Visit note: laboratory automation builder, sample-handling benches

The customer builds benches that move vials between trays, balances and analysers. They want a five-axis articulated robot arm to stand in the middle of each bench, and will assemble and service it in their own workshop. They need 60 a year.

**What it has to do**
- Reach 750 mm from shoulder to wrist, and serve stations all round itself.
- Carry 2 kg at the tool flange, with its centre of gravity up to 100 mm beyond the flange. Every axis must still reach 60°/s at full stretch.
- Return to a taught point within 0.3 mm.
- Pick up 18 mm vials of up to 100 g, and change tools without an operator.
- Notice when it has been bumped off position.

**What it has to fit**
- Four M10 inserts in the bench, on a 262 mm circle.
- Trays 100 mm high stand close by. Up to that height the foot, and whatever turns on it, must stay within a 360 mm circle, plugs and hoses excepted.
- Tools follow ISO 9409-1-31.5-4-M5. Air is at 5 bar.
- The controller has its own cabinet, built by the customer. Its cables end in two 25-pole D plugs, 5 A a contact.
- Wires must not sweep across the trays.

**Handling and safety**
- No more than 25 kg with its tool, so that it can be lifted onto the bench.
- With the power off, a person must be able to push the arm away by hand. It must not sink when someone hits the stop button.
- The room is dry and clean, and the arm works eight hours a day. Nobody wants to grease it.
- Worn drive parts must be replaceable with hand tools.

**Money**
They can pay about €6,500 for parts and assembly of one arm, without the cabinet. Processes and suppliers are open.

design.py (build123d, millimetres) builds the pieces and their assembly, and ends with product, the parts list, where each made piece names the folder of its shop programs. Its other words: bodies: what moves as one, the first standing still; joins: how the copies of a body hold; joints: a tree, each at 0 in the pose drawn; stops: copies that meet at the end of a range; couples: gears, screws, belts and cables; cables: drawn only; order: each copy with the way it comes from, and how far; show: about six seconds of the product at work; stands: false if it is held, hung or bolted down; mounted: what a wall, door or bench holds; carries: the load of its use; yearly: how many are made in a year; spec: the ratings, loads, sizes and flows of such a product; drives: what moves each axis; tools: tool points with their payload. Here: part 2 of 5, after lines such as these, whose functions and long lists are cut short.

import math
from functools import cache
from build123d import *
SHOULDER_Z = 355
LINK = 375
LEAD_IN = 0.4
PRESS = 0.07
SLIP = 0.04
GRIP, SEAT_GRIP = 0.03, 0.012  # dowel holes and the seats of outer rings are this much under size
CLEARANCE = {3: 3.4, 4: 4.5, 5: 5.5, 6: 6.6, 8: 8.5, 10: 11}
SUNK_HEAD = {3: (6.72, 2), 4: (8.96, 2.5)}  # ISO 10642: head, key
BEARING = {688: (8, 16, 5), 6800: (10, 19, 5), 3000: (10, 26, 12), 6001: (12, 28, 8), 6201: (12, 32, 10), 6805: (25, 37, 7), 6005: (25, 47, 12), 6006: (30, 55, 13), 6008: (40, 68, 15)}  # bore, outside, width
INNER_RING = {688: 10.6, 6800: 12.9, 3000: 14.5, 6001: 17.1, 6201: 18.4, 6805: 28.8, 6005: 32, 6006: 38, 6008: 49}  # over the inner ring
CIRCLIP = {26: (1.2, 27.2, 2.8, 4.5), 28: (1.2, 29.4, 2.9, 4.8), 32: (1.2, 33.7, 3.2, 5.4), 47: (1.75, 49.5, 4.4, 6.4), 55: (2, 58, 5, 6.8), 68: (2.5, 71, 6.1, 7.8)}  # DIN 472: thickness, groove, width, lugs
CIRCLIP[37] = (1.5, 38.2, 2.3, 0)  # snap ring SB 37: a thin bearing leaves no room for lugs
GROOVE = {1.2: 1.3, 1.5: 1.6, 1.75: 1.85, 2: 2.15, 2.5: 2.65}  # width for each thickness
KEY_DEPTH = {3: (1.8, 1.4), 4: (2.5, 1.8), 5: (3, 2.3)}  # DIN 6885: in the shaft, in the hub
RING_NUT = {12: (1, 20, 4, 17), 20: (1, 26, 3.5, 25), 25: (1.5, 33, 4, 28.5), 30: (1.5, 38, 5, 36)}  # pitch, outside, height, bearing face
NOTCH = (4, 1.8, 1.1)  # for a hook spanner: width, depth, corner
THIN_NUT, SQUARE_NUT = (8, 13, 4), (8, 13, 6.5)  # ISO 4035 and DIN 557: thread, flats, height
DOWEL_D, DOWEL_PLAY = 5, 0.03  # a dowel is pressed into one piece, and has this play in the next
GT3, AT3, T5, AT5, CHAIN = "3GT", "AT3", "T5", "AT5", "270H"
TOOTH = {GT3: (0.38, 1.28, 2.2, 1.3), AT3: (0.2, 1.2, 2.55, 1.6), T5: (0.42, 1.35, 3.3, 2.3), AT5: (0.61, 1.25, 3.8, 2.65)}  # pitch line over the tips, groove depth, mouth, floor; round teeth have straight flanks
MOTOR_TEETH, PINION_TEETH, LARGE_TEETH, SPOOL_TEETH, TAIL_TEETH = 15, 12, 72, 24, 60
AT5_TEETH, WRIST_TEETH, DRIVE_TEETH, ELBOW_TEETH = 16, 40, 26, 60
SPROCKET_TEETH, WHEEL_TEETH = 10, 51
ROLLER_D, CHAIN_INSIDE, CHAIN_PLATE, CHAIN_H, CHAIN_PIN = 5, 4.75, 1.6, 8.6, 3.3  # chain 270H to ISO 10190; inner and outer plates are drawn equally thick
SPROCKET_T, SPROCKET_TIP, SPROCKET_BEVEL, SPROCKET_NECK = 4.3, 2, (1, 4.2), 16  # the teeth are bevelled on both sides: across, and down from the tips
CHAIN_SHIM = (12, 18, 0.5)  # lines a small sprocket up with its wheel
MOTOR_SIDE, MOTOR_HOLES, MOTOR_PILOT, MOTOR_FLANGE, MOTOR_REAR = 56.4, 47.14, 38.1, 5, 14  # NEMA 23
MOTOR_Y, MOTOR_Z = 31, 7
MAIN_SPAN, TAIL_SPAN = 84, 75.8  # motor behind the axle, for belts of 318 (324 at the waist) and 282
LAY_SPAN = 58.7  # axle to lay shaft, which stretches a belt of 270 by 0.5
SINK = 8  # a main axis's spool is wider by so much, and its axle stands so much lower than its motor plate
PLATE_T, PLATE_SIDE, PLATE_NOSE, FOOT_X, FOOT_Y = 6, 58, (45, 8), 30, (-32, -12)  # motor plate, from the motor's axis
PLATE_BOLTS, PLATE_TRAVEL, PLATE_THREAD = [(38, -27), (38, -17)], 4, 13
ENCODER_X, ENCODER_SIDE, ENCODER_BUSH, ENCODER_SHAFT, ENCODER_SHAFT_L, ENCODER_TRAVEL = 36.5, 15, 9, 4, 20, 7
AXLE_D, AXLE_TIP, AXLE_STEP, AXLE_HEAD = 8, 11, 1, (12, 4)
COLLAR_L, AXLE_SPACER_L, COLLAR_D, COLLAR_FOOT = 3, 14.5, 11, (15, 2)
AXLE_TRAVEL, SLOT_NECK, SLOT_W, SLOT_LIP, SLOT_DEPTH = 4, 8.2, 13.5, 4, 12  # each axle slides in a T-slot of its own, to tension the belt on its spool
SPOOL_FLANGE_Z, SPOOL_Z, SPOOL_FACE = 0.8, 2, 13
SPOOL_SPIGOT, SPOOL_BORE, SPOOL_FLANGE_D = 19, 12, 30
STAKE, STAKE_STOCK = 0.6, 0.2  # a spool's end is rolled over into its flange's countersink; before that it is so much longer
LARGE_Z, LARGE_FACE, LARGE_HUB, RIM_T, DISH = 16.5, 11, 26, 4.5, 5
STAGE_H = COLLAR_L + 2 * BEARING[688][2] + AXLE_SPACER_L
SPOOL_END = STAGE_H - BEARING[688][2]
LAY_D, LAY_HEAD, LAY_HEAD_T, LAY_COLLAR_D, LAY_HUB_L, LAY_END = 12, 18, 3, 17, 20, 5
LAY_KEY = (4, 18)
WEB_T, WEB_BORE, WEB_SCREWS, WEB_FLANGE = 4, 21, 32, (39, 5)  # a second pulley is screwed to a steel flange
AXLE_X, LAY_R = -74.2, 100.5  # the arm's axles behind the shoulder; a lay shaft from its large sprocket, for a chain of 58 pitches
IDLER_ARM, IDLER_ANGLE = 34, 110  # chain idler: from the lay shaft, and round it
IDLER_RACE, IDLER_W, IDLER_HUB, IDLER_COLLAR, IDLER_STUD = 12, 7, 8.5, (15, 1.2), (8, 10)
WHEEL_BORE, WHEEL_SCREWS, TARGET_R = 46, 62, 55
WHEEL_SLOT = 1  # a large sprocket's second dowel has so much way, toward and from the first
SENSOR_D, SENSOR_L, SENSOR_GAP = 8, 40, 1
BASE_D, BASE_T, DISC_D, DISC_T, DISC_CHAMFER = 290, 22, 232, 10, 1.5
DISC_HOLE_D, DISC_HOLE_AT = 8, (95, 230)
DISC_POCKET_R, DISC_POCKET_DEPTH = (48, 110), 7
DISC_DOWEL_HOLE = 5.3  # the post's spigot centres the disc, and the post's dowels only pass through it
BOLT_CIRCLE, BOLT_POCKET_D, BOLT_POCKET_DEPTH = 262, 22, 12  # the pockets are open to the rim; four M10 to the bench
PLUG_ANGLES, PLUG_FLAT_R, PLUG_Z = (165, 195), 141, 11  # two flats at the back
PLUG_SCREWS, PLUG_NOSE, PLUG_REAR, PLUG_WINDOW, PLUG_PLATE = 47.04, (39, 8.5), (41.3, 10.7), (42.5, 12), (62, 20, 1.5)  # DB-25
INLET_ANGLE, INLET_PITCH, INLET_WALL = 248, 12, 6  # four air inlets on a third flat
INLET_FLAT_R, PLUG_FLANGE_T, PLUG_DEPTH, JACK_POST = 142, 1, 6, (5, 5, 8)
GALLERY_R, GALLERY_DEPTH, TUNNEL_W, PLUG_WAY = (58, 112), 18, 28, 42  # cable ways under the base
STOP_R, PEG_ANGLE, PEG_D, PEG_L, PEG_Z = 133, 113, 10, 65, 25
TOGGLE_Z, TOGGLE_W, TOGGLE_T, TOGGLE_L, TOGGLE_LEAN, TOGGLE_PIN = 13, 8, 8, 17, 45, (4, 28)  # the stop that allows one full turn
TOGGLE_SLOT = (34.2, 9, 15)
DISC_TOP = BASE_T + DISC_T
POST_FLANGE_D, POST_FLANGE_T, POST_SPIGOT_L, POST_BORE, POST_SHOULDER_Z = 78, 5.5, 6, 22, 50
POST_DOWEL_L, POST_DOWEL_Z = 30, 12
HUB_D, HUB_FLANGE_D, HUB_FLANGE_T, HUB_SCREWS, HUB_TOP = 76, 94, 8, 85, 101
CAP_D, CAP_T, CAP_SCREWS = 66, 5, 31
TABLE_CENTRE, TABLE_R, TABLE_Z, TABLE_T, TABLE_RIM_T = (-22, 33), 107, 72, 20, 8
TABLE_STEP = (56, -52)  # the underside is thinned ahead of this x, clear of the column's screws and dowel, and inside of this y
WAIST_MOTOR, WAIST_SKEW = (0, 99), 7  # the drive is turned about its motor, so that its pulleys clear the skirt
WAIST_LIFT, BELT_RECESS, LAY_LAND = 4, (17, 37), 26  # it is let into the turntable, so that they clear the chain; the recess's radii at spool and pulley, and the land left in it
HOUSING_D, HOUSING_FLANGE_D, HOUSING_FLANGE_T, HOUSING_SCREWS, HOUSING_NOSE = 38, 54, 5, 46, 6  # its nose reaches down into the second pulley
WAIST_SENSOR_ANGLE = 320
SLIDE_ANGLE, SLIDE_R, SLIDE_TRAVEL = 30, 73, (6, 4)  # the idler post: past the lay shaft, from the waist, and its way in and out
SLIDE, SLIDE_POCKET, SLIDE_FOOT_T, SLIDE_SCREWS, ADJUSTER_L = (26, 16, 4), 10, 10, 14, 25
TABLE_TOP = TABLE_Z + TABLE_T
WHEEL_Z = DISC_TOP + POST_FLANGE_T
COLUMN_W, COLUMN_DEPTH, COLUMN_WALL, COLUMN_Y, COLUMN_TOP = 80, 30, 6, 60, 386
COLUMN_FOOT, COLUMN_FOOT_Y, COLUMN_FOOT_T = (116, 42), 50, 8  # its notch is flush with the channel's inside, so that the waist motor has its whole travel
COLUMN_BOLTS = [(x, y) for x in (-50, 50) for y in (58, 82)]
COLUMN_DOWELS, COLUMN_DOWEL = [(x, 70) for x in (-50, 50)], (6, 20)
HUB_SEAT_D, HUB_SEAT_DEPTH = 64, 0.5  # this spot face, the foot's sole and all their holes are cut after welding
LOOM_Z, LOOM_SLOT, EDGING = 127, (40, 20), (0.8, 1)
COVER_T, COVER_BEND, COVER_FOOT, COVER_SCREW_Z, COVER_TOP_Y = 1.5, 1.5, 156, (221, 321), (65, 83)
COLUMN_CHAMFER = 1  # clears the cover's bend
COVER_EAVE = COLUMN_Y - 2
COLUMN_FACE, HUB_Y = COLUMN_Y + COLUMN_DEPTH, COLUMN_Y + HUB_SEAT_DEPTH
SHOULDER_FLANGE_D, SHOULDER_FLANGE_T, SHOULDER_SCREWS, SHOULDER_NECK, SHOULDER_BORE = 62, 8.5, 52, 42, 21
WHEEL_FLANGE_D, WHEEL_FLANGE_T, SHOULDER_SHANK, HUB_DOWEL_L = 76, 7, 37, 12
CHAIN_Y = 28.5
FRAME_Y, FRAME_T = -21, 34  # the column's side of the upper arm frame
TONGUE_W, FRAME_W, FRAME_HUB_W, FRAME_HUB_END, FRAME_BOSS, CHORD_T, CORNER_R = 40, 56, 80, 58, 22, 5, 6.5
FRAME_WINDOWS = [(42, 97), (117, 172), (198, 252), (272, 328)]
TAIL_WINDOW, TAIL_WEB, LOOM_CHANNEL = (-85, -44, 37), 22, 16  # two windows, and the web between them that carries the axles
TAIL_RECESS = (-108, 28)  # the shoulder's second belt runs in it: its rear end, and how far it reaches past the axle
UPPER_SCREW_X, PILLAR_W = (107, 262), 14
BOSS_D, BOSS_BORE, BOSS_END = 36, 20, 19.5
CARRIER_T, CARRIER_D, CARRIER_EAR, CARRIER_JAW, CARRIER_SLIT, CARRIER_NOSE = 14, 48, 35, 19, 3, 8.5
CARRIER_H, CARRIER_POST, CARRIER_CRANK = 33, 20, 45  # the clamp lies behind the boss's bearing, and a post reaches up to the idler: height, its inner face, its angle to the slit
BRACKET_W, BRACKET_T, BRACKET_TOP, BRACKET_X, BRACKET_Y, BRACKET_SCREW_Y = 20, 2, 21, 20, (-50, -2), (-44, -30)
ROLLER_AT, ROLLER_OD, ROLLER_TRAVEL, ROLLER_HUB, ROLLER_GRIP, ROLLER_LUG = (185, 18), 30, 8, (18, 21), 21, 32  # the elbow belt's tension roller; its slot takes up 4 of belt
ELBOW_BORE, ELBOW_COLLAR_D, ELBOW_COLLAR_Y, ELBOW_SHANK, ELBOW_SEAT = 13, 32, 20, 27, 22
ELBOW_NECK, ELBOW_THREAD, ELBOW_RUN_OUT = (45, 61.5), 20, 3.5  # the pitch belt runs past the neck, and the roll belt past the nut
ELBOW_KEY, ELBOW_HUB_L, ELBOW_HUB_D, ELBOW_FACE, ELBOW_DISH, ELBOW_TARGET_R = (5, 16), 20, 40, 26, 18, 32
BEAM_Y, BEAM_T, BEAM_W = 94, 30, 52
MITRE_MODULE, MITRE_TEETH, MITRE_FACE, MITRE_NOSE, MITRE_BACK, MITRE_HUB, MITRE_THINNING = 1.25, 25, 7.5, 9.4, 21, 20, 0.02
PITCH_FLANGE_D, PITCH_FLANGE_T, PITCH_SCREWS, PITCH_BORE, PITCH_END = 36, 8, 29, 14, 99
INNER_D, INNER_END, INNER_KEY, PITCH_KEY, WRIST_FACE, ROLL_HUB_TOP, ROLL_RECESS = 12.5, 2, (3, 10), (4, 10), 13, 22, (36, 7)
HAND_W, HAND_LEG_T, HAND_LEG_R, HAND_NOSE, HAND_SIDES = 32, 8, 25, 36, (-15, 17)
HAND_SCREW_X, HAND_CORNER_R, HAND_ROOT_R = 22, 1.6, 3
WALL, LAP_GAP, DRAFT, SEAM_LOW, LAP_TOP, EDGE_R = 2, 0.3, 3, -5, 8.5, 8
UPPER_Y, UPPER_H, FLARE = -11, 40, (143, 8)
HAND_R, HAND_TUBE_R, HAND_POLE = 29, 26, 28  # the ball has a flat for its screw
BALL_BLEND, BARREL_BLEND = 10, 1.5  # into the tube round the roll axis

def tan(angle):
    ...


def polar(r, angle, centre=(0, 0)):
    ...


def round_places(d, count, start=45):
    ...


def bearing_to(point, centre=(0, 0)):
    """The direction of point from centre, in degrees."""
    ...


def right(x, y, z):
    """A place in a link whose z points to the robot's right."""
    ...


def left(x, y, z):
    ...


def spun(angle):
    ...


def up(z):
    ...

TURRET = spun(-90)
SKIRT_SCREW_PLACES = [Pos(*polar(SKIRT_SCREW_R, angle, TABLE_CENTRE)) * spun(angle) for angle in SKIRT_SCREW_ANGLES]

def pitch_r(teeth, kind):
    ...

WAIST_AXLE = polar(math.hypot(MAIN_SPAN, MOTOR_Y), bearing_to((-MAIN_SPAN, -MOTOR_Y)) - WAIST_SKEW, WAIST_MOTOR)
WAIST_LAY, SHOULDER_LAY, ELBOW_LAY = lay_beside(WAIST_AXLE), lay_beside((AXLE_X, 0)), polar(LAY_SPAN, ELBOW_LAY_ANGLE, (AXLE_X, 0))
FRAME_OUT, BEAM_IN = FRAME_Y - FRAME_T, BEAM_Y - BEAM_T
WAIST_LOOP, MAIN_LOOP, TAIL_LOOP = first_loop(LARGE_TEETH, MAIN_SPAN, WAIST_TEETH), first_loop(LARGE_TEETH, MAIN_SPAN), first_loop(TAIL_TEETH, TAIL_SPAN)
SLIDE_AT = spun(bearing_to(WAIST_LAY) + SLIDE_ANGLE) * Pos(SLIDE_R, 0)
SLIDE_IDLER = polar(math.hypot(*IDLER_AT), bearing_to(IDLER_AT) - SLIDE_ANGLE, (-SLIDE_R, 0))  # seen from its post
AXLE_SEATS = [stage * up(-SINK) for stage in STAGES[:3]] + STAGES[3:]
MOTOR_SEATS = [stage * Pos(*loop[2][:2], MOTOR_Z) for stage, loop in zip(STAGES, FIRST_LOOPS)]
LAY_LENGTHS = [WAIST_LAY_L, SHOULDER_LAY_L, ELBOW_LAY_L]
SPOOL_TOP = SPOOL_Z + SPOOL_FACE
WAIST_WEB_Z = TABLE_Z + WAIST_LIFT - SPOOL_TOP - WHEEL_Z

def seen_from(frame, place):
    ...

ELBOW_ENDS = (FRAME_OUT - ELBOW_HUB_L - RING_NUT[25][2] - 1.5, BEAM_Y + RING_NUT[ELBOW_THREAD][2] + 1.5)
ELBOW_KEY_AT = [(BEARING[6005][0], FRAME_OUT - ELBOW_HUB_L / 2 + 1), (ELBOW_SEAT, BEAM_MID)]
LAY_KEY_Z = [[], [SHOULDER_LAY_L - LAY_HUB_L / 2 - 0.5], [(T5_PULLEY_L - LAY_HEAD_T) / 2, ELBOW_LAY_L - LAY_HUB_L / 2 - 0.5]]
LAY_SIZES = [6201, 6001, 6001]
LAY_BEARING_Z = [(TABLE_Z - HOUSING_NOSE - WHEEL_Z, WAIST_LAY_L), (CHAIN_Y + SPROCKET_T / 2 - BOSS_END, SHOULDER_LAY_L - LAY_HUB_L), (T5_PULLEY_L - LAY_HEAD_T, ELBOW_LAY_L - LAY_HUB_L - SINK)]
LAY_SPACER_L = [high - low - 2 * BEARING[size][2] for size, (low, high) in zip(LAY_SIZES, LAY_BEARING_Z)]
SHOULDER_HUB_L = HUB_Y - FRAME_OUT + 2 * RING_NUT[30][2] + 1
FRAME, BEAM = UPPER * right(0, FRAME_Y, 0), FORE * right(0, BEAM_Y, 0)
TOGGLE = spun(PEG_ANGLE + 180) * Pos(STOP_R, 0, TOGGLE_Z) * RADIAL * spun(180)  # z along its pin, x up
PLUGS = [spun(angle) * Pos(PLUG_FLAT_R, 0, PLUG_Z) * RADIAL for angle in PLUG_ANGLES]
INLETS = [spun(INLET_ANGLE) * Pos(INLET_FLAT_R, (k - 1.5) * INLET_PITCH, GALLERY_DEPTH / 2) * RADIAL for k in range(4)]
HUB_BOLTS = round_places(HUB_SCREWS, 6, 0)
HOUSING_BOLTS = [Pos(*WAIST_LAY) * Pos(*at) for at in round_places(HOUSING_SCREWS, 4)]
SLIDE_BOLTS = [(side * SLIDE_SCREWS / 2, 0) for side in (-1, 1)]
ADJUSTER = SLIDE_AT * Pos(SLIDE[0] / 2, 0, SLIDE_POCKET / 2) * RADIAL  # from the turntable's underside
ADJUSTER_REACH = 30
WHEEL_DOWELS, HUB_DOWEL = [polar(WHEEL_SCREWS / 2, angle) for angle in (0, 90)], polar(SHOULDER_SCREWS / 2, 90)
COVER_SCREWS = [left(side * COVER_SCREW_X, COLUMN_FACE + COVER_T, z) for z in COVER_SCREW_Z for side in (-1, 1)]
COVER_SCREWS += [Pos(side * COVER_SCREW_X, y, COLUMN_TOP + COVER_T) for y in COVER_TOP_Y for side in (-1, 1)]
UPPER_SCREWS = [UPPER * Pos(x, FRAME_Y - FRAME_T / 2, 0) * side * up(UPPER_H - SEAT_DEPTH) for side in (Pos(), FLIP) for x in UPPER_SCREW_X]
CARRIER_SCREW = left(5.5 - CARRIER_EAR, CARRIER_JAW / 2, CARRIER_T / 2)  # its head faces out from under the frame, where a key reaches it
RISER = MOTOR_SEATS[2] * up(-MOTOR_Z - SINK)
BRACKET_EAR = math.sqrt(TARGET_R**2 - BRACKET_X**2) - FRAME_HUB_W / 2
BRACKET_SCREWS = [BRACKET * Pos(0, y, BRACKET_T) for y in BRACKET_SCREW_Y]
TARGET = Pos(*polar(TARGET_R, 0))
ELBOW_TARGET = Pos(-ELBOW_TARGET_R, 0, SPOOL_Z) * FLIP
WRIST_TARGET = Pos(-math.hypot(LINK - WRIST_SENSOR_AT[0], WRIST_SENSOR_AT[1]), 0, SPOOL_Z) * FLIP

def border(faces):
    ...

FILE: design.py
@cache
def hand_skin(grow, ball):
    """One half of the hand, from the seam up: the ball, or the barrel that faces the forearm. x is the roll axis."""
    with BuildPart() as skin:
        if ball:
            with BuildSketch(Plane.XZ):
                Circle(HAND_R + grow)
                Rectangle(2 * HAND_R, HAND_POLE + grow, align=Align.MIN, mode=Mode.INTERSECT)
            revolve(axis=Axis.Z)
        else:
            with BuildSketch():
                Circle(HAND_R + grow)
            extrude(amount=MITRE_BACK + HAND_LEG_T + WALL + grow, taper=DRAFT)
            fillet(skin.edges().sort_by(Axis.Z)[-1], 3 + grow)
        with BuildSketch(Plane.YZ.offset(2)):
            Circle(HAND_TUBE_R + grow)
            Rectangle(2 * HAND_R, HAND_R, align=(Align.CENTER, Align.MIN), mode=Mode.INTERSECT)
        extrude(amount=HAND_NOSE - 2 - 3 * grow)
        tube = skin.faces().filter_by(GeomType.CYLINDER).sort_by(Axis.X)[-2:]
        fillet([edge for edge in border(tube) if edge.center().Z > 1 and edge.center().X < HAND_NOSE - 3], (BALL_BLEND if ball else BARREL_BLEND) - grow)
        if grow:  # the tool's end leans, beyond the trim line
            split(bisect_by=Plane((HAND_NOSE - 3 * grow, 0, 0), z_dir=(1, 0, tan(2 * DRAFT))), keep=Keep.BOTTOM)
    return skin.part


def make_outer_hand_shell():
    with BuildPart() as shell:
        add(hand_skin(0, True))
        add(hand_skin(-WALL, True), mode=Mode.SUBTRACT)
        split(bisect_by=Plane.XY.offset(LAP_GAP / 2))
        Hole(CLEARANCE[4] / 2)
    return shell.part


def make_inner_hand_shell():
    with BuildPart() as shell:
        add(hand_skin(0, False))
        add(hand_skin(-WALL, False), mode=Mode.SUBTRACT)
        split(bisect_by=Plane.XY.offset(LAP_GAP / 2))
        with Locations((0, 0, MITRE_BACK + HAND_LEG_T + WALL)):
            Hole(PITCH_FLANGE_D / 2 + 0.5, 2 * WALL)
            with GridLocations(2 * HAND_SCREW_X, 0, 2, 1):
                Hole(CLEARANCE[3] / 2, WALL + 0.5)
    return shell.part


# Sections that several pieces share
def half_section(outside, inside=(), parted=False):
    """Half of a turned piece, on XZ. Each side is a row of (diameter, from, to); every edge that stands out gets its lead-in, save on a parted face at 0."""
    inside = inside or [(0, outside[0][1], outside[-1][2])]
    corners = [Vector(d / 2, z) for d, *ends in outside for z in ends] + [Vector(d / 2, z) for d, *ends in inside[::-1] for z in ends[::-1]]
    points = []
    for before, corner, after in zip(corners[-1:] + corners, corners, corners[1:] + corners[:1]):
        a, b = before - corner, after - corner
        if corner.X and (corner.Y or not parted) and b.cross(a).Z > 0 and min(a.length, b.length) > 2 * LEAD_IN + 0.1:
            points += [corner + a.normalized() * LEAD_IN, corner + b.normalized() * LEAD_IN]
        else:
            points.append(corner)
    with BuildSketch(Plane.XZ) as section:
        Polygon(*points, align=None)
    return section.sketch


def seat_d(bearing):
    return BEARING[bearing][1] - SEAT_GRIP


def clip_seats(bearing, low, high):
    """Where the two circlips lie between a pair of bearings that is flush with low and high."""
    _, outside, width = BEARING[bearing]
    return low + width, high - width - CIRCLIP[outside][0]


def clip_grooves(bearing, low, high):
    """Each circlip lies on the wall of its groove that its bearing pushes it against."""
    thickness, d, *_ = CIRCLIP[BEARING[bearing][1]]
    first, second = clip_seats(bearing, low, high)
    return [(d, first + thickness - GROOVE[thickness], first + thickness), (d, second, second + GROOVE[thickness])]


def bearing_bore(bearing, low, high):
    """One bore right through for a pair of bearings, with the grooves of their circlips."""
    d, (first, second) = seat_d(bearing), clip_grooves(bearing, low, high)
    return [(d, low, first[1]), first, (d, first[2], second[1]), second, (d, second[2], high)]


def seat_room(bearing, depth):
    """What a housing loses to that bore."""
    with BuildPart() as room:
        for d, low, high in bearing_bore(bearing, 0, depth):
            with Locations((0, 0, (low + high) / 2)):
                Cylinder(d / 2, high - low)
        for z, radii in ((LEAD_IN / 2, (LEAD_IN, 0)), (depth - LEAD_IN / 2, (0, LEAD_IN))):
            with Locations((0, 0, z)):
                Cone(*(seat_d(bearing) / 2 + r for r in radii), LEAD_IN)
    return room.part


def grooves(teeth, kind):
    """The gaps of a toothed pulley; the first lies on x."""
    _, depth, mouth, floor = TOOTH[kind]
    r, flare = tip_d(teeth, kind) / 2, (mouth - floor) / 2 / depth
    with BuildSketch() as gaps:
        with PolarLocations(0, teeth):
            Polygon((r - depth, -floor / 2), (r + 0.2, -mouth / 2 - 0.2 * flare), (r + 0.2, mouth / 2 + 0.2 * flare), (r - depth, floor / 2), align=None)
    return gaps.sketch


def tip_d(teeth, kind):
    return round(2 * (pitch_r(teeth, kind) - TOOTH[kind][0]), 1)


def rim_bore(teeth, kind):
    return round(tip_d(teeth, kind) - 2 * RIM_T)


def sprocket_outline(teeth):
    """Roller seats, flanks and tips for the chain; the first seat lies on x."""
    r, seat, half = pitch_r(teeth, CHAIN), ROLLER_D / 2 + 0.05, 180 / teeth
    flank = 70 - half / 4
    ends = [polar(seat, 180 + side * flank, (r, 0)) for side in (1, -1)]
    tip = half - math.degrees(0.5 / (r + SPROCKET_TIP))
    with BuildSketch() as outline:
        with BuildLine():
            for k in range(teeth):
                at = lambda point: Vector(point).rotate(Axis.Z, 2 * half * k)
                ThreePointArc(at(ends[0]), at((r - seat, 0)), at(ends[1]))
                Polyline(*(at(point) for point in (ends[1], polar(r + SPROCKET_TIP, tip), polar(r + SPROCKET_TIP, 2 * half - tip), Vector(ends[0]).rotate(Axis.Z, 2 * half))))
        make_face()
    return outline.sketch


def sprocket_gaps(teeth):
    with BuildSketch() as gaps:
        Circle(sprocket_d(teeth))
        add(sprocket_outline(teeth), mode=Mode.SUBTRACT)
    return gaps.sketch


def sprocket_d(teeth):
    return round(2 * (pitch_r(teeth, CHAIN) + SPROCKET_TIP))


def sprocket_blank(teeth):
    """A disc from z = 0, bevelled on both sides so that its teeth find their way between the chain's plates."""
    r, (across, down) = sprocket_d(teeth) / 2, SPROCKET_BEVEL
    with BuildPart() as disc:
        with BuildSketch(Plane.XZ):
            Polygon((0, 0), (r - down, 0), (r, across), (r, SPROCKET_T - across), (r - down, SPROCKET_T), (0, SPROCKET_T), align=None)
        revolve(axis=Axis.Z)
    return disc.part


def t_slot(length):
    """What a frame loses to an axle and its square nut; it runs along x, under a face at z = 0."""
    with BuildPart() as slot:
        for width, top in ((SLOT_NECK, 0), (SLOT_W, SLOT_LIP)):
            with BuildSketch(Plane.XY.offset(-top)):
                SlotCenterToCenter(length, width)
            extrude(amount=top - SLOT_DEPTH)
    return slot.part


def link_outline(near, far, length):
    """Round two circles of those radii, the far one at length on x."""
    lean = math.degrees(math.acos((near - far) / length))
    with BuildSketch() as plan:
        with BuildLine():
            first, second = CenterArc((0, 0), near, lean, 360 - 2 * lean), CenterArc((length, 0), far, -lean, 2 * lean)
            Line(first @ 1, second @ 0)
            Line(second @ 1, first @ 0)
        make_face()
    return plan.sketch


def hub_keyway(bore, width):
    with BuildSketch() as way:
        Rectangle(bore / 2 + KEY_DEPTH[width][1], width, align=(Align.MIN, Align.CENTER))
    return way.sketch


def key_seat(d, key, z):
    """The floor of a keyway on a shaft's +x side, round z."""
    with BuildSketch(Plane.YZ.offset(d / 2 - KEY_DEPTH[key[0]][0])) as seat:
        with Locations((0, z)):
            SlotOverall(key[1], key[0], rotation=90)
    return seat.sketch


def spanner_notches(outside):
    width, depth, corner = NOTCH
    with BuildSketch() as notches:
        with PolarLocations(outside / 2 - depth, 4):
            RectangleRounded(2 * width, width, corner, align=(Align.MIN, Align.CENTER))
    return notches.sketch


def ring_nut(d):
    """Slimmer than the standard one; it bears on a raised face, and its back is parted off."""
    _, outside, height, face = RING_NUT[d]
    with BuildPart() as nut:
        with BuildSketch(Plane.XZ):
            Polygon((d / 2, LEAD_IN), (d / 2 + LEAD_IN, 0), (face / 2, 0), (face / 2, LEAD_IN), (outside / 2, LEAD_IN), (outside / 2, height), (d / 2, height), align=None)
        revolve(axis=Axis.Z)
        extrude(spanner_notches(outside), height, mode=Mode.SUBTRACT)
    return nut.part


def sleeve(bore, outside, length, parted=False):
    with BuildPart() as ring:
        revolve(half_section([(outside, 0, length)], [(bore, 0, length)], parted), Axis.Z)
    return ring.part


# Base
def make_base_plate():
    with BuildPart() as plate:
        with BuildSketch():
            Circle(BASE_D / 2)
            for angle, r in [(angle, PLUG_FLAT_R) for angle in PLUG_ANGLES] + [(INLET_ANGLE, INLET_FLAT_R)]:
                with Locations(spun(angle) * Pos(r, 0)):
                    Rectangle(BASE_T, DISC_D, align=(Align.MIN, Align.CENTER), mode=Mode.SUBTRACT)
            Circle(BEARING[6008][0] / 2, mode=Mode.SUBTRACT)
            with Locations((-GALLERY_R[0] / 2 - 10, 0)):
                SlotCenterToCenter(GALLERY_R[0], TUNNEL_W, mode=Mode.SUBTRACT)
        extrude(amount=BASE_T)
        with BuildSketch():  # the gallery in which leads and tubes spread to the connectors and inlets
            Circle(GALLERY_R[1])
            Circle(GALLERY_R[0], mode=Mode.SUBTRACT)
            for angle in PLUG_ANGLES:
                with Locations(spun(angle) * Pos(PLUG_FLAT_R, 0)):
                    Rectangle(2 * PLUG_WAY, PLUG_WAY)
            with Locations(spun(INLET_ANGLE) * Pos(INLET_FLAT_R - INLET_WALL, 0)):
                RectangleRounded(4 * INLET_PITCH, 4 * INLET_PITCH + 6, CORNER_R, align=(Align.MAX, Align.CENTER))
        extrude(amount=GALLERY_DEPTH, mode=Mode.SUBTRACT)
        with BuildSketch(Plane.XY.offset(BASE_T)):
            with Locations(spun(PEG_ANGLE + 180) * Pos(STOP_R, 0)):
                SlotOverall(*TOGGLE_SLOT[:2], rotation=90)
        extrude(amount=-TOGGLE_SLOT[2], mode=Mode.SUBTRACT)
        with BuildSketch(Plane.XY.offset(BASE_T)):
            with PolarLocations(BASE_D / 2, 4, 45):
                SlotCenterToCenter(BASE_D - BOLT_CIRCLE, BOLT_POCKET_D)
        extrude(amount=-BOLT_POCKET_DEPTH, mode=Mode.SUBTRACT)
        with Locations(*round_places(BOLT_CIRCLE, 4)):
            Hole(CLEARANCE[10] / 2)
        with Locations(*round_places(WHEEL_SCREWS, 4)):
            Hole(6 / 2)
        with Locations(*[(x, y, BASE_T) for x, y in WHEEL_DOWELS]):
            Hole((DOWEL_D - GRIP) / 2, BASE_T - POST_DOWEL_Z + 2)
        with Locations(TOGGLE * up(BASE_D / 2 - STOP_R)):
            Hole((TOGGLE_PIN[0] - GRIP) / 2, TOGGLE_PIN[1] + 2)
        with Locations(*[plug * Pos(0, side * PLUG_SCREWS / 2) for plug in PLUGS for side in (-1, 1)]):
            Hole(3 / 2, 9)
        with Locations(*INLETS):
            Hole(5 / 2, INLET_WALL + 1)
    return plate.part


def make_base_disc():
    with BuildPart() as disc:
        Cylinder(DISC_D / 2, DISC_T, align=(Align.CENTER, Align.CENTER, Align.MIN))
        chamfer(disc.edges().sort_by(Axis.Z)[-1], DISC_CHAMFER)
        with BuildSketch():
            Circle(DISC_POCKET_R[1])
            Circle(DISC_POCKET_R[0], mode=Mode.SUBTRACT)
        extrude(amount=DISC_POCKET_DEPTH, mode=Mode.SUBTRACT)
        Hole(BEARING[6008][0] / 2)
        with Locations(*round_places(WHEEL_SCREWS, 4)):
            Hole(CLEARANCE[6] / 2)
        with Locations(*WHEEL_DOWELS):
            Hole(DISC_DOWEL_HOLE / 2)
        with Locations(polar(*DISC_HOLE_AT)):
            Hole(DISC_HOLE_D / 2)
    return disc.part


@cache
def make_connector_plate():
    with BuildPart() as plate:
        with BuildSketch():
            RectangleRounded(PLUG_PLATE[1], PLUG_PLATE[0], 2)
            RectangleRounded(PLUG_WINDOW[1], PLUG_WINDOW[0], 1, mode=Mode.SUBTRACT)
            with GridLocations(0, PLUG_SCREWS, 1, 2):
                Circle(CLEARANCE[3] / 2, mode=Mode.SUBTRACT)
            Rectangle(CLEARANCE[3] - 1, PLUG_SCREWS, mode=Mode.SUBTRACT)
        extrude(amount=PLUG_PLATE[2])
    return plate.part


def make_stop_toggle():
    with BuildPart() as toggle:
        with BuildSketch():
            with Locations((TOGGLE_L / 2, 0)):
                SlotCenterToCenter(TOGGLE_L, TOGGLE_W)
            Circle(TOGGLE_PIN[0] / 2 + 0.1, mode=Mode.SUBTRACT)
        extrude(amount=TOGGLE_T / 2, both=True)
    return toggle.part


# Waist
def make_waist_post():
    bore, top = BEARING[6008][0], HUB_TOP - 0.5 - DISC_TOP
    with BuildPart() as post:
        steps = [(bore - SLIP, -POST_SPIGOT_L, 0), (POST_FLANGE_D, 0, POST_FLANGE_T), (WHEEL_BORE - SLIP, POST_FLANGE_T, POST_SHOULDER_Z - DISC_TOP), (bore, POST_SHOULDER_Z - DISC_TOP, top)]
        revolve(half_section(steps, [(POST_BORE, -POST_SPIGOT_L, top)]), Axis.Z)
        with Locations(*round_places(WHEEL_SCREWS, 4)):
            Hole(CLEARANCE[6] / 2)
        with Locations(*WHEEL_DOWELS):
            Hole((DOWEL_D + DOWEL_PLAY) / 2)
        with Locations(*[(x, y, top) for x, y in round_places(CAP_SCREWS, 4)]):
            Hole(4 / 2, 12)
    return post.part


def make_waist_cap():
    """It stands clear of the post, so its screws clamp both inner rings and the spacer."""
    with BuildPart() as cap:
        revolve(half_section([(INNER_RING[6008] - 1, 0, 1), (CAP_D, 1, CAP_T)], [(POST_BORE, 0, CAP_T)]), Axis.Z)
        with Locations(*round_places(CAP_SCREWS, 4)):
            Hole(CLEARANCE[4] / 2)
    return cap.part


def make_waist_spacer(stock=0):
    """Ground to the length that a gauge reads over the two circlips, less the bearings' play, before either is pressed in."""
    return sleeve(BEARING[6008][0] + 0.1, INNER_RING[6008] - 1, HUB_TOP - POST_SHOULDER_Z - 2 * BEARING[6008][2] + stock)


def make_waist_hub():
    foot, top = TABLE_Z - POST_SHOULDER_Z, HUB_TOP - POST_SHOULDER_Z
    with BuildPart() as hub:
        revolve(half_section([(HUB_D, 0, foot - HUB_FLANGE_T), (HUB_FLANGE_D, foot - HUB_FLANGE_T, foot), (HUB_D - SLIP, foot, top)]), Axis.Z)
        add(seat_room(6008, top), mode=Mode.SUBTRACT)
        with Locations(*HUB_BOLTS):
            Hole(4 / 2)
    return hub.part


@cache
def make_large_sprocket():
    with BuildPart() as wheel:
        add(sprocket_blank(WHEEL_TEETH))
        extrude(sprocket_gaps(WHEEL_TEETH), SPROCKET_T, mode=Mode.SUBTRACT)
        Hole(WHEEL_BORE / 2)
        with Locations(*round_places(WHEEL_SCREWS, 4)):
            Hole(CLEARANCE[6] / 2)
        with Locations(WHEEL_DOWELS[0]):
            Hole((DOWEL_D + DOWEL_PLAY) / 2)
        with BuildSketch():
            with Locations(WHEEL_DOWELS[1]):
                SlotCenterToCenter(WHEEL_SLOT, DOWEL_D + DOWEL_PLAY, rotation=bearing_to(*WHEEL_DOWELS))
        extrude(amount=SPROCKET_T, mode=Mode.SUBTRACT)
        with Locations(TARGET):
            Hole(4 / 2)
    return wheel.part


def make_turntable():
    seat, (way_in, way_out) = seen_from(TURRET * up(TABLE_Z), MOTOR_SEATS[0]), SLIDE_TRAVEL
    axle, slide = Pos(*WAIST_AXLE) * spun(bearing_to(WAIST_AXLE, WAIST_LAY)), SLIDE_AT * Pos((way_out - way_in) / 2, 0)
    with BuildPart() as table:
        with BuildSketch():
            with Locations(TABLE_CENTRE):
                Circle(TABLE_R)
            with Locations(Pos(*WAIST_MOTOR) * spun(-WAIST_SKEW)):
                with Locations((0, MOTOR_SIDE / 2)):
                    RectangleRounded(MOTOR_SIDE + 6, 2 * MOTOR_SIDE + 4, CORNER_R, mode=Mode.SUBTRACT)
                with Locations((-ENCODER_X + 6, WAIST_LOOP[3][1] - MOTOR_Y)):
                    RectangleRounded(ENCODER_SIDE + 20, ENCODER_SIDE + 4, CORNER_R, mode=Mode.SUBTRACT)
            with Locations(slide):
                SlotCenterToCenter(SLIDE_SCREWS + way_in + way_out, CLEARANCE[6], mode=Mode.SUBTRACT)
            with Locations(axle):
                SlotCenterToCenter(AXLE_TRAVEL, SLOT_NECK, mode=Mode.SUBTRACT)
        extrude(amount=TABLE_T)
        with BuildSketch():
            with Locations(slide):
                RectangleRounded(SLIDE[0] + way_in + way_out, SLIDE[1] + 0.1, SLIDE[2])
        extrude(amount=SLIDE_POCKET, mode=Mode.SUBTRACT)
        with BuildSketch():  # the second belt's recess
            with Locations(Pos(*WAIST_LAY) * spun(bearing_to(WAIST_AXLE, WAIST_LAY))):
                add(link_outline(*BELT_RECESS[::-1], LAY_SPAN + AXLE_TRAVEL / 2))
                Circle(LAY_LAND, mode=Mode.SUBTRACT)
        extrude(amount=WAIST_LIFT + SINK, mode=Mode.SUBTRACT)
        with BuildSketch():  # the seat of the motor plate's foot, which slides in it
            with Locations(Pos(*WAIST_MOTOR) * spun(-WAIST_SKEW) * Pos(-PLATE_NOSE[0] - PLATE_TRAVEL, FOOT_Y[0] - 2)):
                RectangleRounded(PLATE_SIDE / 2, PLATE_SIDE / 2, 3.5, align=Align.MIN)
        extrude(amount=WAIST_LIFT, mode=Mode.SUBTRACT)
        with BuildSketch(Plane.XY.offset(WAIST_LIFT + SINK + SLOT_LIP)):  # the axle's nut drops in from above
            with Locations(axle):
                SlotCenterToCenter(AXLE_TRAVEL + SQUARE_NUT[1], SLOT_W)
        extrude(amount=TABLE_T, mode=Mode.SUBTRACT)
        with BuildSketch():
            with Locations((TABLE_STEP[0], 0)):
                Rectangle(TABLE_R, 3 * TABLE_R, align=(Align.MIN, Align.CENTER))
            with Locations((0, TABLE_STEP[1])):
                Rectangle(3 * TABLE_R, TABLE_R, align=(Align.CENTER, Align.MAX))
        extrude(amount=TABLE_T - TABLE_RIM_T, mode=Mode.SUBTRACT)
        Hole(HUB_D / 2)
        for at, d in ((WAIST_LAY, HOUSING_D), (polar(STOP_R, PEG_ANGLE), PEG_D - GRIP), (polar(TARGET_R, WAIST_SENSOR_ANGLE), SENSOR_D)):
            with Locations(at):
                Hole(d / 2)
        plate_bolts = [(seat * Pos(*at)).position for at in PLATE_BOLTS]
        for places, d in ((COLUMN_BOLTS, 6), (COLUMN_DOWELS, COLUMN_DOWEL[0] - GRIP), (HUB_BOLTS, CLEARANCE[4]), (HOUSING_BOLTS, 4), (SKIRT_SCREW_PLACES, 4), (plate_bolts, 5)):
            with Locations(*places):
                Hole(d / 2)
        with Locations(ADJUSTER * up(ADJUSTER_REACH)):
            Hole(5 / 2, ADJUSTER_REACH)
    return table.part


def make_lay_housing():
    flange = HOUSING_NOSE + TABLE_T
    with BuildPart() as housing:
        revolve(half_section([(HOUSING_D - SLIP, 0, flange), (HOUSING_FLANGE_D, flange, flange + HOUSING_FLANGE_T)]), Axis.Z)
        add(seat_room(LAY_SIZES[0], flange + HOUSING_FLANGE_T), mode=Mode.SUBTRACT)
        with Locations(*round_places(HOUSING_SCREWS, 4)):
            Hole(CLEARANCE[4] / 2)
    return housing.part


def make_idler_post():
    """It slides in a pocket under the turntable, and its foot carries the idler in under the second pulley."""
    low, (length, width, r), (x, y) = WHEEL_Z + SPROCKET_T / 2 + IDLER_HUB - TABLE_Z, SLIDE, SLIDE_IDLER
    pad = IDLER_COLLAR[0] / 2 - r
    with BuildPart() as post:
        with BuildSketch(Plane.XY.offset(low)):
            RectangleRounded(*SLIDE)
        extrude(amount=SLIDE_POCKET - low)
        with BuildSketch(Plane.XY.offset(low)):
            heel = [(length / 2 - r, width / 2 - r), (r - length / 2, width / 2 - r), (r - length / 2, r - width / 2)]
            Polygon(*heel, (x - pad, y - pad), (x + pad, y - pad), (x + pad, y + pad), align=None)
            offset(amount=r)
        extrude(amount=SLIDE_FOOT_T)
        with Locations(SLIDE_IDLER):
            Hole(IDLER_STUD[0] / 2)
        with Locations(*[(x, y, SLIDE_POCKET) for x, y in SLIDE_BOLTS]):
            Hole(6 / 2, 18)
    return post.part


# Column
def make_column_foot():
    with BuildPart() as foot:
        with BuildSketch():
            with Locations((0, COLUMN_FOOT_Y)):
                RectangleRounded(*COLUMN_FOOT, 4, align=(Align.CENTER, Align.MIN))
            with Locations((0, COLUMN_Y + COLUMN_WALL)):
                RectangleRounded(COLUMN_W - 2 * COLUMN_WALL, COLUMN_W, 4, align=(Align.CENTER, Align.MIN), mode=Mode.SUBTRACT)
            with Locations(*COLUMN_BOLTS):
                Circle(CLEARANCE[6] / 2, mode=Mode.SUBTRACT)
            with Locations(*COLUMN_DOWELS):
                Circle((COLUMN_DOWEL[0] + DOWEL_PLAY) / 2, mode=Mode.SUBTRACT)
        extrude(amount=COLUMN_FOOT_T)
    return foot.part


def make_column():
    low = TABLE_TOP + COLUMN_FOOT_T
    with BuildPart() as column:
        with BuildSketch(Plane.XY.offset(low)):
            Rectangle(COLUMN_W, COLUMN_DEPTH, align=(Align.CENTER, Align.MIN))
            with Locations((0, COLUMN_WALL)):
                Rectangle(COLUMN_W - 2 * COLUMN_WALL, COLUMN_DEPTH, align=(Align.CENTER, Align.MIN), mode=Mode.SUBTRACT)
        extrude(amount=COLUMN_TOP - low)
        chamfer(column.edges().group_by(Axis.Z)[-1].group_by(Axis.Y)[-1], COLUMN_CHAMFER)
        with BuildSketch(Plane.XZ):
            with Locations((0, LOOM_Z)):
                SlotOverall(*LOOM_SLOT)
            with Locations((0, SHOULDER_Z)):
                Circle(BEARING[6006][0] / 2)
                with Locations(*round_places(SHOULDER_SCREWS, 4)):
                    Circle(CLEARANCE[6] / 2)
                with Locations(HUB_DOWEL):
                    Circle((DOWEL_D + DOWEL_PLAY) / 2)
        extrude(amount=-COLUMN_WALL, mode=Mode.SUBTRACT)
        with Locations(right(0, 0, SHOULDER_Z)):
            Hole(HUB_SEAT_D / 2, HUB_SEAT_DEPTH)
        with Locations(*[Pos(0, -COLUMN_Y, 0) * place for place in COVER_SCREWS]):
            Hole(3 / 2, COVER_T + 8)
    return column.part

def make_column_cover():
    with BuildPart() as cover:
        with BuildSketch(Plane.YZ) as side:
            face, top = COLUMN_FACE, COLUMN_TOP
            Polygon((face, COVER_FOOT), (face + COVER_T, COVER_FOOT), (face + COVER_T, top + COVER_T), (COVER_EAVE, top + COVER_T), (COVER_EAVE, top), (face, top), align=None)
            fillet(side.vertices().sort_by_distance((face + COVER_T, top + COVER_T))[0], COVER_BEND + COVER_T)
            fillet(side.vertices().sort_by_distance((face, top))[0], COVER_BEND)
        extrude(amount=COLUMN_W / 2, both=True)
        with Locations(*COVER_SCREWS):
            Hole(CLEARANCE[3] / 2, COVER_T + 0.1)
    return cover.part


# Shoulder and upper arm
def make_shoulder_hub():
    bore, wheel, frame = BEARING[6006][0], HUB_Y - CHAIN_Y - SPROCKET_T / 2, HUB_Y - FRAME_Y
    with BuildPart() as hub:
        steps = [
            (bore - SLIP, 1 - COLUMN_WALL, 0),
            (SHOULDER_FLANGE_D, 0, SHOULDER_FLANGE_T),
            (SHOULDER_NECK, SHOULDER_FLANGE_T, wheel - WHEEL_FLANGE_T),
            (WHEEL_FLANGE_D, wheel - WHEEL_FLANGE_T, wheel),
            (WHEEL_BORE - SLIP, wheel, wheel + SPROCKET_T + 2),
            (SHOULDER_SHANK, wheel + SPROCKET_T + 2, frame),
            (bore, frame, SHOULDER_HUB_L),
        ]
        revolve(half_section(steps, [(SHOULDER_BORE, 1 - COLUMN_WALL, SHOULDER_HUB_L)]), Axis.Z)
        for circle, dowels, z in ((SHOULDER_SCREWS, [HUB_DOWEL], SHOULDER_FLANGE_T / 2), (WHEEL_SCREWS, WHEEL_DOWELS, wheel - WHEEL_FLANGE_T / 2)):
            for places, d in ((round_places(circle, 4), 6), (dowels, DOWEL_D - GRIP)):
                with Locations(*[(x, y, z) for x, y in places]):
                    Cylinder(d / 2, SHOULDER_FLANGE_T + 1, mode=Mode.SUBTRACT)
    return hub.part


@cache
def make_shoulder_nut():
    """The first draws the play out of both bearings, and the second locks it."""
    return ring_nut(30)


def link_edge(corners, pillars, height, width):
    """One long edge of a link's frame, with the pillars on which its cover is screwed."""
    lugs = [(x + dx * PILLAR_W / 2, z) for x in pillars for dx, z in ((-2.5, width / 2), (-1, height), (1, height), (2.5, width / 2))]
    return sorted(corners + lugs)


def make_upper_arm_frame():
    tail, lay, hub = AXLE_X - MAIN_SPAN + FOOT_X, LAY_SPAN + FRAME_BOSS, FRAME_HUB_W / 2
    back = SHOULDER_LAY[0] - FRAME_BOSS
    rear = [(tail, TONGUE_W / 2), (back, TONGUE_W / 2), (back, lay), (ELBOW_LAY[0] + FRAME_BOSS - 4, lay), (-hub / 2, hub), (FRAME_HUB_END, hub)]
    beam = link_edge([(UPPER_SCREW_X[0] - 30, FRAME_W / 2), (LINK - hub, FRAME_W / 2), (LINK - hub / 2, hub - 6), (LINK + hub / 3, hub - 6), (LINK + hub - 6, hub / 3)], UPPER_SCREW_X, UPPER_H - WALL, FRAME_W)
    lug = [(ROLLER_AT[0] + x, z) for x, z in ((-22, FRAME_W / 2), (-10, ROLLER_LUG), (10, ROLLER_LUG), (22, FRAME_W / 2))]
    with BuildPart() as frame:
        with BuildSketch() as plan:
            Polygon(*[(x, -z) for x, z in rear + beam], *(rear + sorted(lug + beam))[::-1], align=None)
            fillet(plan.vertices().filter_by(lambda v: abs(v.Y) != UPPER_H - WALL and v.X > tail), CORNER_R)
            for x0, x1 in FRAME_WINDOWS:
                with Locations(((x0 + x1) / 2, 0)):
                    RectangleRounded(x1 - x0, FRAME_W - 2 * CHORD_T, CORNER_R, mode=Mode.SUBTRACT)
            x0, x1, edge = TAIL_WINDOW
            with Locations(*[((x0 + x1) / 2, side * (edge + TAIL_WEB / 2) / 2) for side in (-1, 1)]):
                RectangleRounded(x1 - x0, edge - TAIL_WEB / 2, CORNER_R, mode=Mode.SUBTRACT)
            with Locations(ROLLER_AT):
                SlotCenterToCenter(ROLLER_TRAVEL, CLEARANCE[8], rotation=90, mode=Mode.SUBTRACT)
        extrude(amount=FRAME_T)
        with BuildSketch(Plane.XY.offset(FRAME_T)):
            with Locations((FRAME_WINDOWS[0][1] - 1, 0)):
                Rectangle(FRAME_WINDOWS[-1][0] - FRAME_WINDOWS[0][1] + 2, LOOM_CHANNEL, align=(Align.MIN, Align.CENTER))
        extrude(amount=-LOOM_CHANNEL, mode=Mode.SUBTRACT)
        with BuildSketch(Plane.XY.offset(FRAME_T)):
            with Locations(TAIL_RECESS):
                RectangleRounded(TAIL_WINDOW[1] - TAIL_RECESS[0], 2 * lay, CORNER_R, align=(Align.MIN, Align.MAX))
            with Locations(SHOULDER_LAY):
                Circle(LAY_LAND, mode=Mode.SUBTRACT)
        extrude(amount=-SINK, mode=Mode.SUBTRACT)
        for at, bearing in (((0, 0), 6006), ((LINK, 0), 6005), (ELBOW_LAY, 6001)):
            with Locations(at):
                add(seat_room(bearing, FRAME_T), mode=Mode.SUBTRACT)
        with Locations(*[seen_from(FRAME, seat) * spun(90) for seat in AXLE_SEATS[1:3]]):
            add(t_slot(2 * TAIL_WEB), mode=Mode.SUBTRACT)
        for at, d in ((SHOULDER_LAY, seat_d(6001)), ((LINK - ELBOW_TARGET_R, 0), SENSOR_D)):
            with Locations(at):
                Hole(d / 2)
        with Locations(*[seen_from(FRAME, seat * Pos(*at)) for seat in (MOTOR_SEATS[1] * up(-MOTOR_Z), RISER) for at in PLATE_BOLTS]):
            Hole(5 / 2, PLATE_THREAD)
        with Locations(*[seen_from(FRAME, place) for place in UPPER_SCREWS + BRACKET_SCREWS]):
            Hole(4 / 2, WALL + 8)
    return frame.part


def make_lay_boss():
    width, end = BEARING[6001][2], BOSS_END - FRAME_Y
    low = width - FRAME_T
    with BuildPart() as boss:
        revolve(half_section([(seat_d(6001) + PRESS, low, 0), (BOSS_D - SLIP, 0, end)], [(BOSS_BORE, low, end - width), (seat_d(6001), end - width, end)]), Axis.Z)
    return boss.part


def make_idler_carrier():
    arm = spun(CARRIER_CRANK) * link_outline(CARRIER_D / 2, CARRIER_NOSE, IDLER_ARM)
    with BuildPart() as carrier:
        with BuildSketch() as plan:
            add(arm)
            with Locations((-CARRIER_EAR / 2, 0)):
                RectangleRounded(CARRIER_EAR, CARRIER_JAW, 2)
            fillet([v for v in plan.vertices() if abs(math.hypot(v.X, v.Y) - CARRIER_D / 2) < 0.01 and v.X < -BOSS_D / 2], CORNER_R)
            Circle(BOSS_D / 2, mode=Mode.SUBTRACT)
            Rectangle(CARRIER_EAR, CARRIER_SLIT, align=(Align.MAX, Align.CENTER), mode=Mode.SUBTRACT)
        extrude(amount=CARRIER_T)
        with BuildSketch():
            add(arm)
            with Locations(spun(CARRIER_CRANK) * Pos(CARRIER_POST, 0)):
                Rectangle(CARRIER_D, CARRIER_D, align=(Align.MIN, Align.CENTER), mode=Mode.INTERSECT)
        extrude(amount=CARRIER_H)
        with Locations((*polar(IDLER_ARM, CARRIER_CRANK), CARRIER_H)):
            Hole(IDLER_STUD[0] / 2, IDLER_STUD[1] + 5)
        with Locations(CARRIER_SCREW):
            CounterBoreHole(5 / 2, CLEARANCE[5] / 2, CARRIER_JAW / 2)
    return carrier.part


def make_sensor_bracket():
    (back, ear), t = BRACKET_Y, BRACKET_T
    with BuildPart() as bracket:
        with BuildSketch(Plane.YZ) as side:
            Polygon((back, 0), (ear, 0), (ear, BRACKET_TOP), (ear - t, BRACKET_TOP), (ear - t, t), (back, t), align=None)
            fillet(side.vertices().sort_by_distance((ear, 0))[0], 2 * t)
            fillet(side.vertices().sort_by_distance((ear - t, t))[0], t)
        extrude(amount=BRACKET_W / 2, both=True)
        with Locations(*[(0, y, t) for y in BRACKET_SCREW_Y]):
            Hole(CLEARANCE[4] / 2, t)
        with Locations(left(0, ear, BRACKET_EAR)):
            Hole(CLEARANCE[8] / 2, t)
    return bracket.part


# The drive stages
@cache
def make_motor_plate():
    half = PLATE_SIDE / 2
    with BuildPart() as plate:
        with BuildSketch() as plan:
            Polygon((-half, -half), (FOOT_X, FOOT_Y[0]), (PLATE_NOSE[0], FOOT_Y[0]), PLATE_NOSE, (half, half), (-half, half), align=None)
            fillet(plan.vertices(), 2)
            Circle(MOTOR_PILOT / 2 + 0.05, mode=Mode.SUBTRACT)
            with Locations((ENCODER_X, 0)):
                SlotCenterToCenter(ENCODER_TRAVEL, ENCODER_BUSH + 0.2, rotation=90, mode=Mode.SUBTRACT)
            with Locations(*PLATE_BOLTS):
                SlotCenterToCenter(PLATE_TRAVEL, CLEARANCE[5], mode=Mode.SUBTRACT)
            with GridLocations(MOTOR_HOLES, MOTOR_HOLES, 2, 2):
                Circle(5 / 2, mode=Mode.SUBTRACT)
        extrude(amount=PLATE_T)
        with BuildSketch():
            add(plan.sketch)
            with Locations((FOOT_X, FOOT_Y[1])):
                Rectangle(half, half, align=(Align.MIN, Align.MAX), mode=Mode.INTERSECT)
        extrude(amount=-MOTOR_Z)
    return plate.part


def make_motor_riser():
    """Under the foot of the elbow's motor plate."""
    with BuildPart() as riser:
        with BuildSketch():
            with Locations((PLATE_BOLTS[0][0], sum(FOOT_Y) / 2)):
                RectangleRounded(PLATE_NOSE[0] - FOOT_X, FOOT_Y[1] - FOOT_Y[0], 2)
            with Locations(*PLATE_BOLTS):
                Circle(CLEARANCE[5] / 2, mode=Mode.SUBTRACT)
        extrude(amount=SINK)
    return riser.part


def spool(teeth, kind, sink, staked):
    """The small pulley of a pair. The large one is pressed on its spigot, its flange is staked on its other end, and each takes a bearing from outside."""
    end, low, floor = SPOOL_FLANGE_Z - sink - (0 if staked else STAKE_STOCK), SPOOL_Z - sink, COLLAR_L + BEARING[688][2] - sink
    r = SPOOL_SPIGOT / 2
    with BuildPart() as part:
        steps = [(SPOOL_SPIGOT - SLIP, end, low), (tip_d(teeth, kind), low, SPOOL_TOP), (SPOOL_SPIGOT + PRESS, SPOOL_TOP, SPOOL_END)]
        revolve(half_section(steps, [(seat_d(688), end, floor), (SPOOL_BORE, floor, SPOOL_END)]), Axis.Z)
        extrude(up(low) * grooves(teeth, kind), SPOOL_TOP - low, mode=Mode.SUBTRACT)
        if staked:
            with BuildSketch(Plane.XZ):
                Polygon((r - STAKE, end), (r + STAKE, end), (r - SLIP, end + STAKE + SLIP), (r - STAKE, end + STAKE + SLIP), align=None)
            revolve(axis=Axis.Z)
    return part.part


@cache
def make_main_spool(staked=True):
    return spool(SPOOL_TEETH, AT3, SINK, staked)


@cache
def make_wrist_spool(staked=True):
    return spool(AT5_TEETH, AT5, 0, staked)


@cache
def make_spool_flange():
    """The belt runs against its face at z = 0."""
    thickness = SPOOL_Z - SPOOL_FLANGE_Z
    with BuildPart() as flange:
        revolve(half_section([(SPOOL_FLANGE_D, 0, thickness)], parted=True), Axis.Z)
        with Locations(up(thickness)):
            CounterSinkHole(SPOOL_SPIGOT / 2, SPOOL_SPIGOT / 2 + STAKE, counter_sink_angle=90)
    return flange.part


def first_pulley(teeth):
    low, floor, top = SPOOL_TOP, SPOOL_END + 0.2, LARGE_Z + LARGE_FACE
    with BuildPart() as pulley:
        revolve(half_section([(LARGE_HUB + 4, low, LARGE_Z), (tip_d(teeth, GT3), LARGE_Z, top)], [(SPOOL_SPIGOT, low, floor), (seat_d(688), floor, top)]), Axis.Z)
        with BuildSketch(Plane.XY.offset(top)):
            Circle(rim_bore(teeth, GT3) / 2)
            Circle(LARGE_HUB / 2, mode=Mode.SUBTRACT)
        extrude(amount=-DISH, mode=Mode.SUBTRACT)
        extrude(up(LARGE_Z) * grooves(teeth, GT3), LARGE_FACE, mode=Mode.SUBTRACT)
    return pulley.part


@cache
def make_main_pulley():
    return first_pulley(LARGE_TEETH)


@cache
def make_tail_pulley():
    return first_pulley(TAIL_TEETH)


def keyed_pulley(teeth, kind, steps, bores, key, target):
    """steps and bores as for a turned piece, with the teeth on the widest step; it takes a sunk screw at target."""
    _, low, high = max(steps)
    with BuildPart() as pulley:
        revolve(half_section(steps, bores), Axis.Z)
        extrude(up(low) * grooves(teeth, kind), high - low, mode=Mode.SUBTRACT)
        extrude(hub_keyway(min(bores)[0], key), steps[-1][2], mode=Mode.SUBTRACT)
        with Locations(target):
            CounterSinkHole(3 / 2, SUNK_HEAD[3][0] / 2, counter_sink_angle=90)
    return pulley.part


@cache
def make_second_pulley():
    """A cup, with its web at z = 0. The waist's is screwed on from inside, where the lay housing leaves no room for heads."""
    face = SPOOL_FACE + SINK
    with BuildPart() as pulley:
        revolve(half_section([(tip_d(LARGE_TEETH, AT3), 0, face)], [(WEB_BORE, 0, WEB_T), (rim_bore(LARGE_TEETH, AT3), WEB_T, face)]), Axis.Z)
        extrude(grooves(LARGE_TEETH, AT3), face, mode=Mode.SUBTRACT)
        with Locations(*[(x, y, WEB_T) for x, y in round_places(WEB_SCREWS, 4)]):
            CounterSinkHole(CLEARANCE[4] / 2, SUNK_HEAD[4][0] / 2, WEB_T, 90)
    return pulley.part


@cache
def make_pulley_hub():
    (d, thickness), web = WEB_FLANGE, SPOOL_TOP - WEB_T
    with BuildPart() as hub:
        steps = [(LAY_COLLAR_D, 0, 1), (WEB_BORE - SLIP, 1, web - thickness), (d, web - thickness, web), (WEB_BORE - SLIP, web, LAY_HUB_L)]
        revolve(half_section(steps, [(LAY_D, 0, LAY_HUB_L)]), Axis.Z)
        extrude(hub_keyway(LAY_D, LAY_KEY[0]), LAY_HUB_L, mode=Mode.SUBTRACT)
        with Locations(*round_places(WEB_SCREWS, 4)):
            Hole(4 / 2)
    return hub.part


def make_elbow_pulley():
    """Its nut lies in the dish."""
    top, rim = SPOOL_Z + ELBOW_FACE, rim_bore(ELBOW_TEETH, T5)
    steps, bores = [(INNER_RING[6005], 0, SPOOL_Z), (tip_d(ELBOW_TEETH, T5), SPOOL_Z, top)], [(BEARING[6005][0], 0, ELBOW_HUB_L), (rim, ELBOW_HUB_L, top)]
    with BuildPart() as pulley:
        add(keyed_pulley(ELBOW_TEETH, T5, steps, bores, ELBOW_KEY[0], ELBOW_TARGET))
        with BuildSketch(Plane.XY.offset(top)):
            Circle(rim / 2)
            Circle(ELBOW_HUB_D / 2, mode=Mode.SUBTRACT)
        extrude(amount=-ELBOW_DISH, mode=Mode.SUBTRACT)
    return pulley.part


def make_pitch_pulley():
    top = SPOOL_Z + WRIST_FACE
    return keyed_pulley(WRIST_TEETH, AT5, [(INNER_RING[6805] - 1, 0, SPOOL_Z), (tip_d(WRIST_TEETH, AT5), SPOOL_Z, top)], [(BEARING[6805][0], 0, top)], PITCH_KEY[0], WRIST_TARGET)


def make_roll_pulley():
    """It is hollowed over the pitch shaft's nut."""
    top, (recess, floor), bore = SPOOL_Z + WRIST_FACE, ROLL_RECESS, BEARING[6800][0]
    steps = [(tip_d(WRIST_TEETH, AT5), SPOOL_Z, top), (MITRE_HUB, top, ROLL_HUB_TOP)]
    return keyed_pulley(WRIST_TEETH, AT5, steps, [(recess, SPOOL_Z, floor), (bore, floor, ROLL_HUB_TOP)], INNER_KEY[0], WRIST_TARGET)


def axle_blank(sink=0):
    """Threaded M8 at its tip; it clamps both inner rings, the spacer and the collar to the frame."""
    (flats, height), head = AXLE_HEAD, STAGE_H + AXLE_STEP
    with BuildPart() as blank:
        revolve(half_section([(AXLE_D, -AXLE_TIP - sink, STAGE_H), (COLLAR_D, STAGE_H, head), (round(flats / math.cos(math.pi / 6)), head, head + height)]), Axis.Z)
    return blank.part


@cache
def make_stage_axle(sink=0):
    with BuildPart() as axle:
        add(axle_blank(sink))
        with BuildSketch():
            RegularPolygon(AXLE_HEAD[0] / 2, 6, major_radius=False)
        extrude(amount=2 * STAGE_H, both=True, mode=Mode.INTERSECT)
    return axle.part


def make_long_axle():
    return make_stage_axle(SINK)


@cache
def make_axle_collar():
    foot, step = COLLAR_FOOT
    with BuildPart() as collar:
        revolve(half_section([(foot, 0, step), (COLLAR_D, step, COLLAR_L)], [(AXLE_D + 0.1, 0, COLLAR_L)], parted=True), Axis.Z)
    return collar.part


@cache
def make_axle_spacer():
    return sleeve(AXLE_D + 0.1, COLLAR_D, AXLE_SPACER_L)


@cache
def make_long_spacer():
    return sleeve(AXLE_D + 0.1, COLLAR_D, AXLE_SPACER_L + SINK)


def lay_blank(k):
    """A lay shaft as turned: the first two begin with their sprocket, and the waist's has its pulley's flange too."""
    (d, thickness), shim = WEB_FLANGE, LAY_BEARING_Z[k][0] - CHAIN_SHIM[2]
    flange = [(SPROCKET_NECK, 0, WAIST_WEB_Z - thickness), (d, WAIST_WEB_Z - thickness, WAIST_WEB_Z), (WEB_BORE - SLIP, WAIST_WEB_Z, shim)]
    steps = [flange, [(SPROCKET_NECK, 0, shim)], [(LAY_HEAD, -LAY_HEAD_T, 0)]][k]
    with BuildPart() as blank:
        revolve(half_section([*steps, (LAY_D, steps[-1][2], LAY_LENGTHS[k] + LAY_END)]), Axis.Z)
        if k < 2:
            add(sprocket_blank(SPROCKET_TEETH))
    return blank.part


def make_waist_lay_shaft():
    with BuildPart() as shaft:
        add(lay_blank(0))
        extrude(sprocket_gaps(SPROCKET_TEETH), SPROCKET_T, mode=Mode.SUBTRACT)
        with Locations(*[(x, y, WAIST_WEB_Z) for x, y in round_places(WEB_SCREWS, 4)]):
            Hole(4 / 2, WEB_FLANGE[1])
    return shaft.part


def make_shoulder_lay_shaft():
    with BuildPart() as shaft:
        add(lay_blank(1))
        extrude(sprocket_gaps(SPROCKET_TEETH), SPROCKET_T, mode=Mode.SUBTRACT)
        extrude(key_seat(LAY_D, LAY_KEY, *LAY_KEY_Z[1]), LAY_D, mode=Mode.SUBTRACT)
    return shaft.part


def make_elbow_lay_shaft():
    with BuildPart() as shaft:
        add(lay_blank(2))
        for z in LAY_KEY_Z[2]:
            extrude(key_seat(LAY_D, LAY_KEY, z), LAY_D, mode=Mode.SUBTRACT)
    return shaft.part


@cache
def make_lay_nut():
    return ring_nut(LAY_D)


def make_waist_lay_spacer():
    return sleeve(LAY_D + 0.1, LAY_COLLAR_D, LAY_SPACER_L[0])


def make_shoulder_lay_spacer():
    return sleeve(LAY_D + 0.1, LAY_COLLAR_D, LAY_SPACER_L[1])


def make_elbow_lay_spacer():
    return sleeve(LAY_D + 0.1, LAY_COLLAR_D, LAY_SPACER_L[2])


def make_elbow_lay_collar():
    return sleeve(LAY_D + 0.1, LAY_COLLAR_D, SINK)


# Elbow and forearm
def make_elbow_shaft():
    journal, (low, high) = BEARING[6005][0], ELBOW_ENDS
    with BuildPart() as shaft:
        shank = [(ELBOW_SHANK, ELBOW_COLLAR_Y, ELBOW_NECK[0]), (ELBOW_SEAT, *ELBOW_NECK), (ELBOW_SHANK, ELBOW_NECK[1], BEAM_IN)]
        steps = [(journal, low, FRAME_Y), (ELBOW_COLLAR_D, FRAME_Y, ELBOW_COLLAR_Y), *shank, (ELBOW_SEAT - SLIP / 2, BEAM_IN, BEAM_Y - ELBOW_RUN_OUT), (ELBOW_THREAD, BEAM_Y - ELBOW_RUN_OUT, high)]
        revolve(half_section(steps, [(ELBOW_BORE, low, high)]), Axis.Z)
        for d, z in ELBOW_KEY_AT:
            extrude(key_seat(d, ELBOW_KEY, z), journal, mode=Mode.SUBTRACT)
    return shaft.part


@cache
def make_pulley_nut():
    return ring_nut(25)


def make_beam_nut():
    return ring_nut(ELBOW_THREAD)


def make_elbow_spacer(stock=0):
    """Gauged and ground like the waist's."""
    return sleeve(BEARING[6005][0] + 0.1, INNER_RING[6005] - 1, FRAME_T - 2 * BEARING[6005][2] + stock)
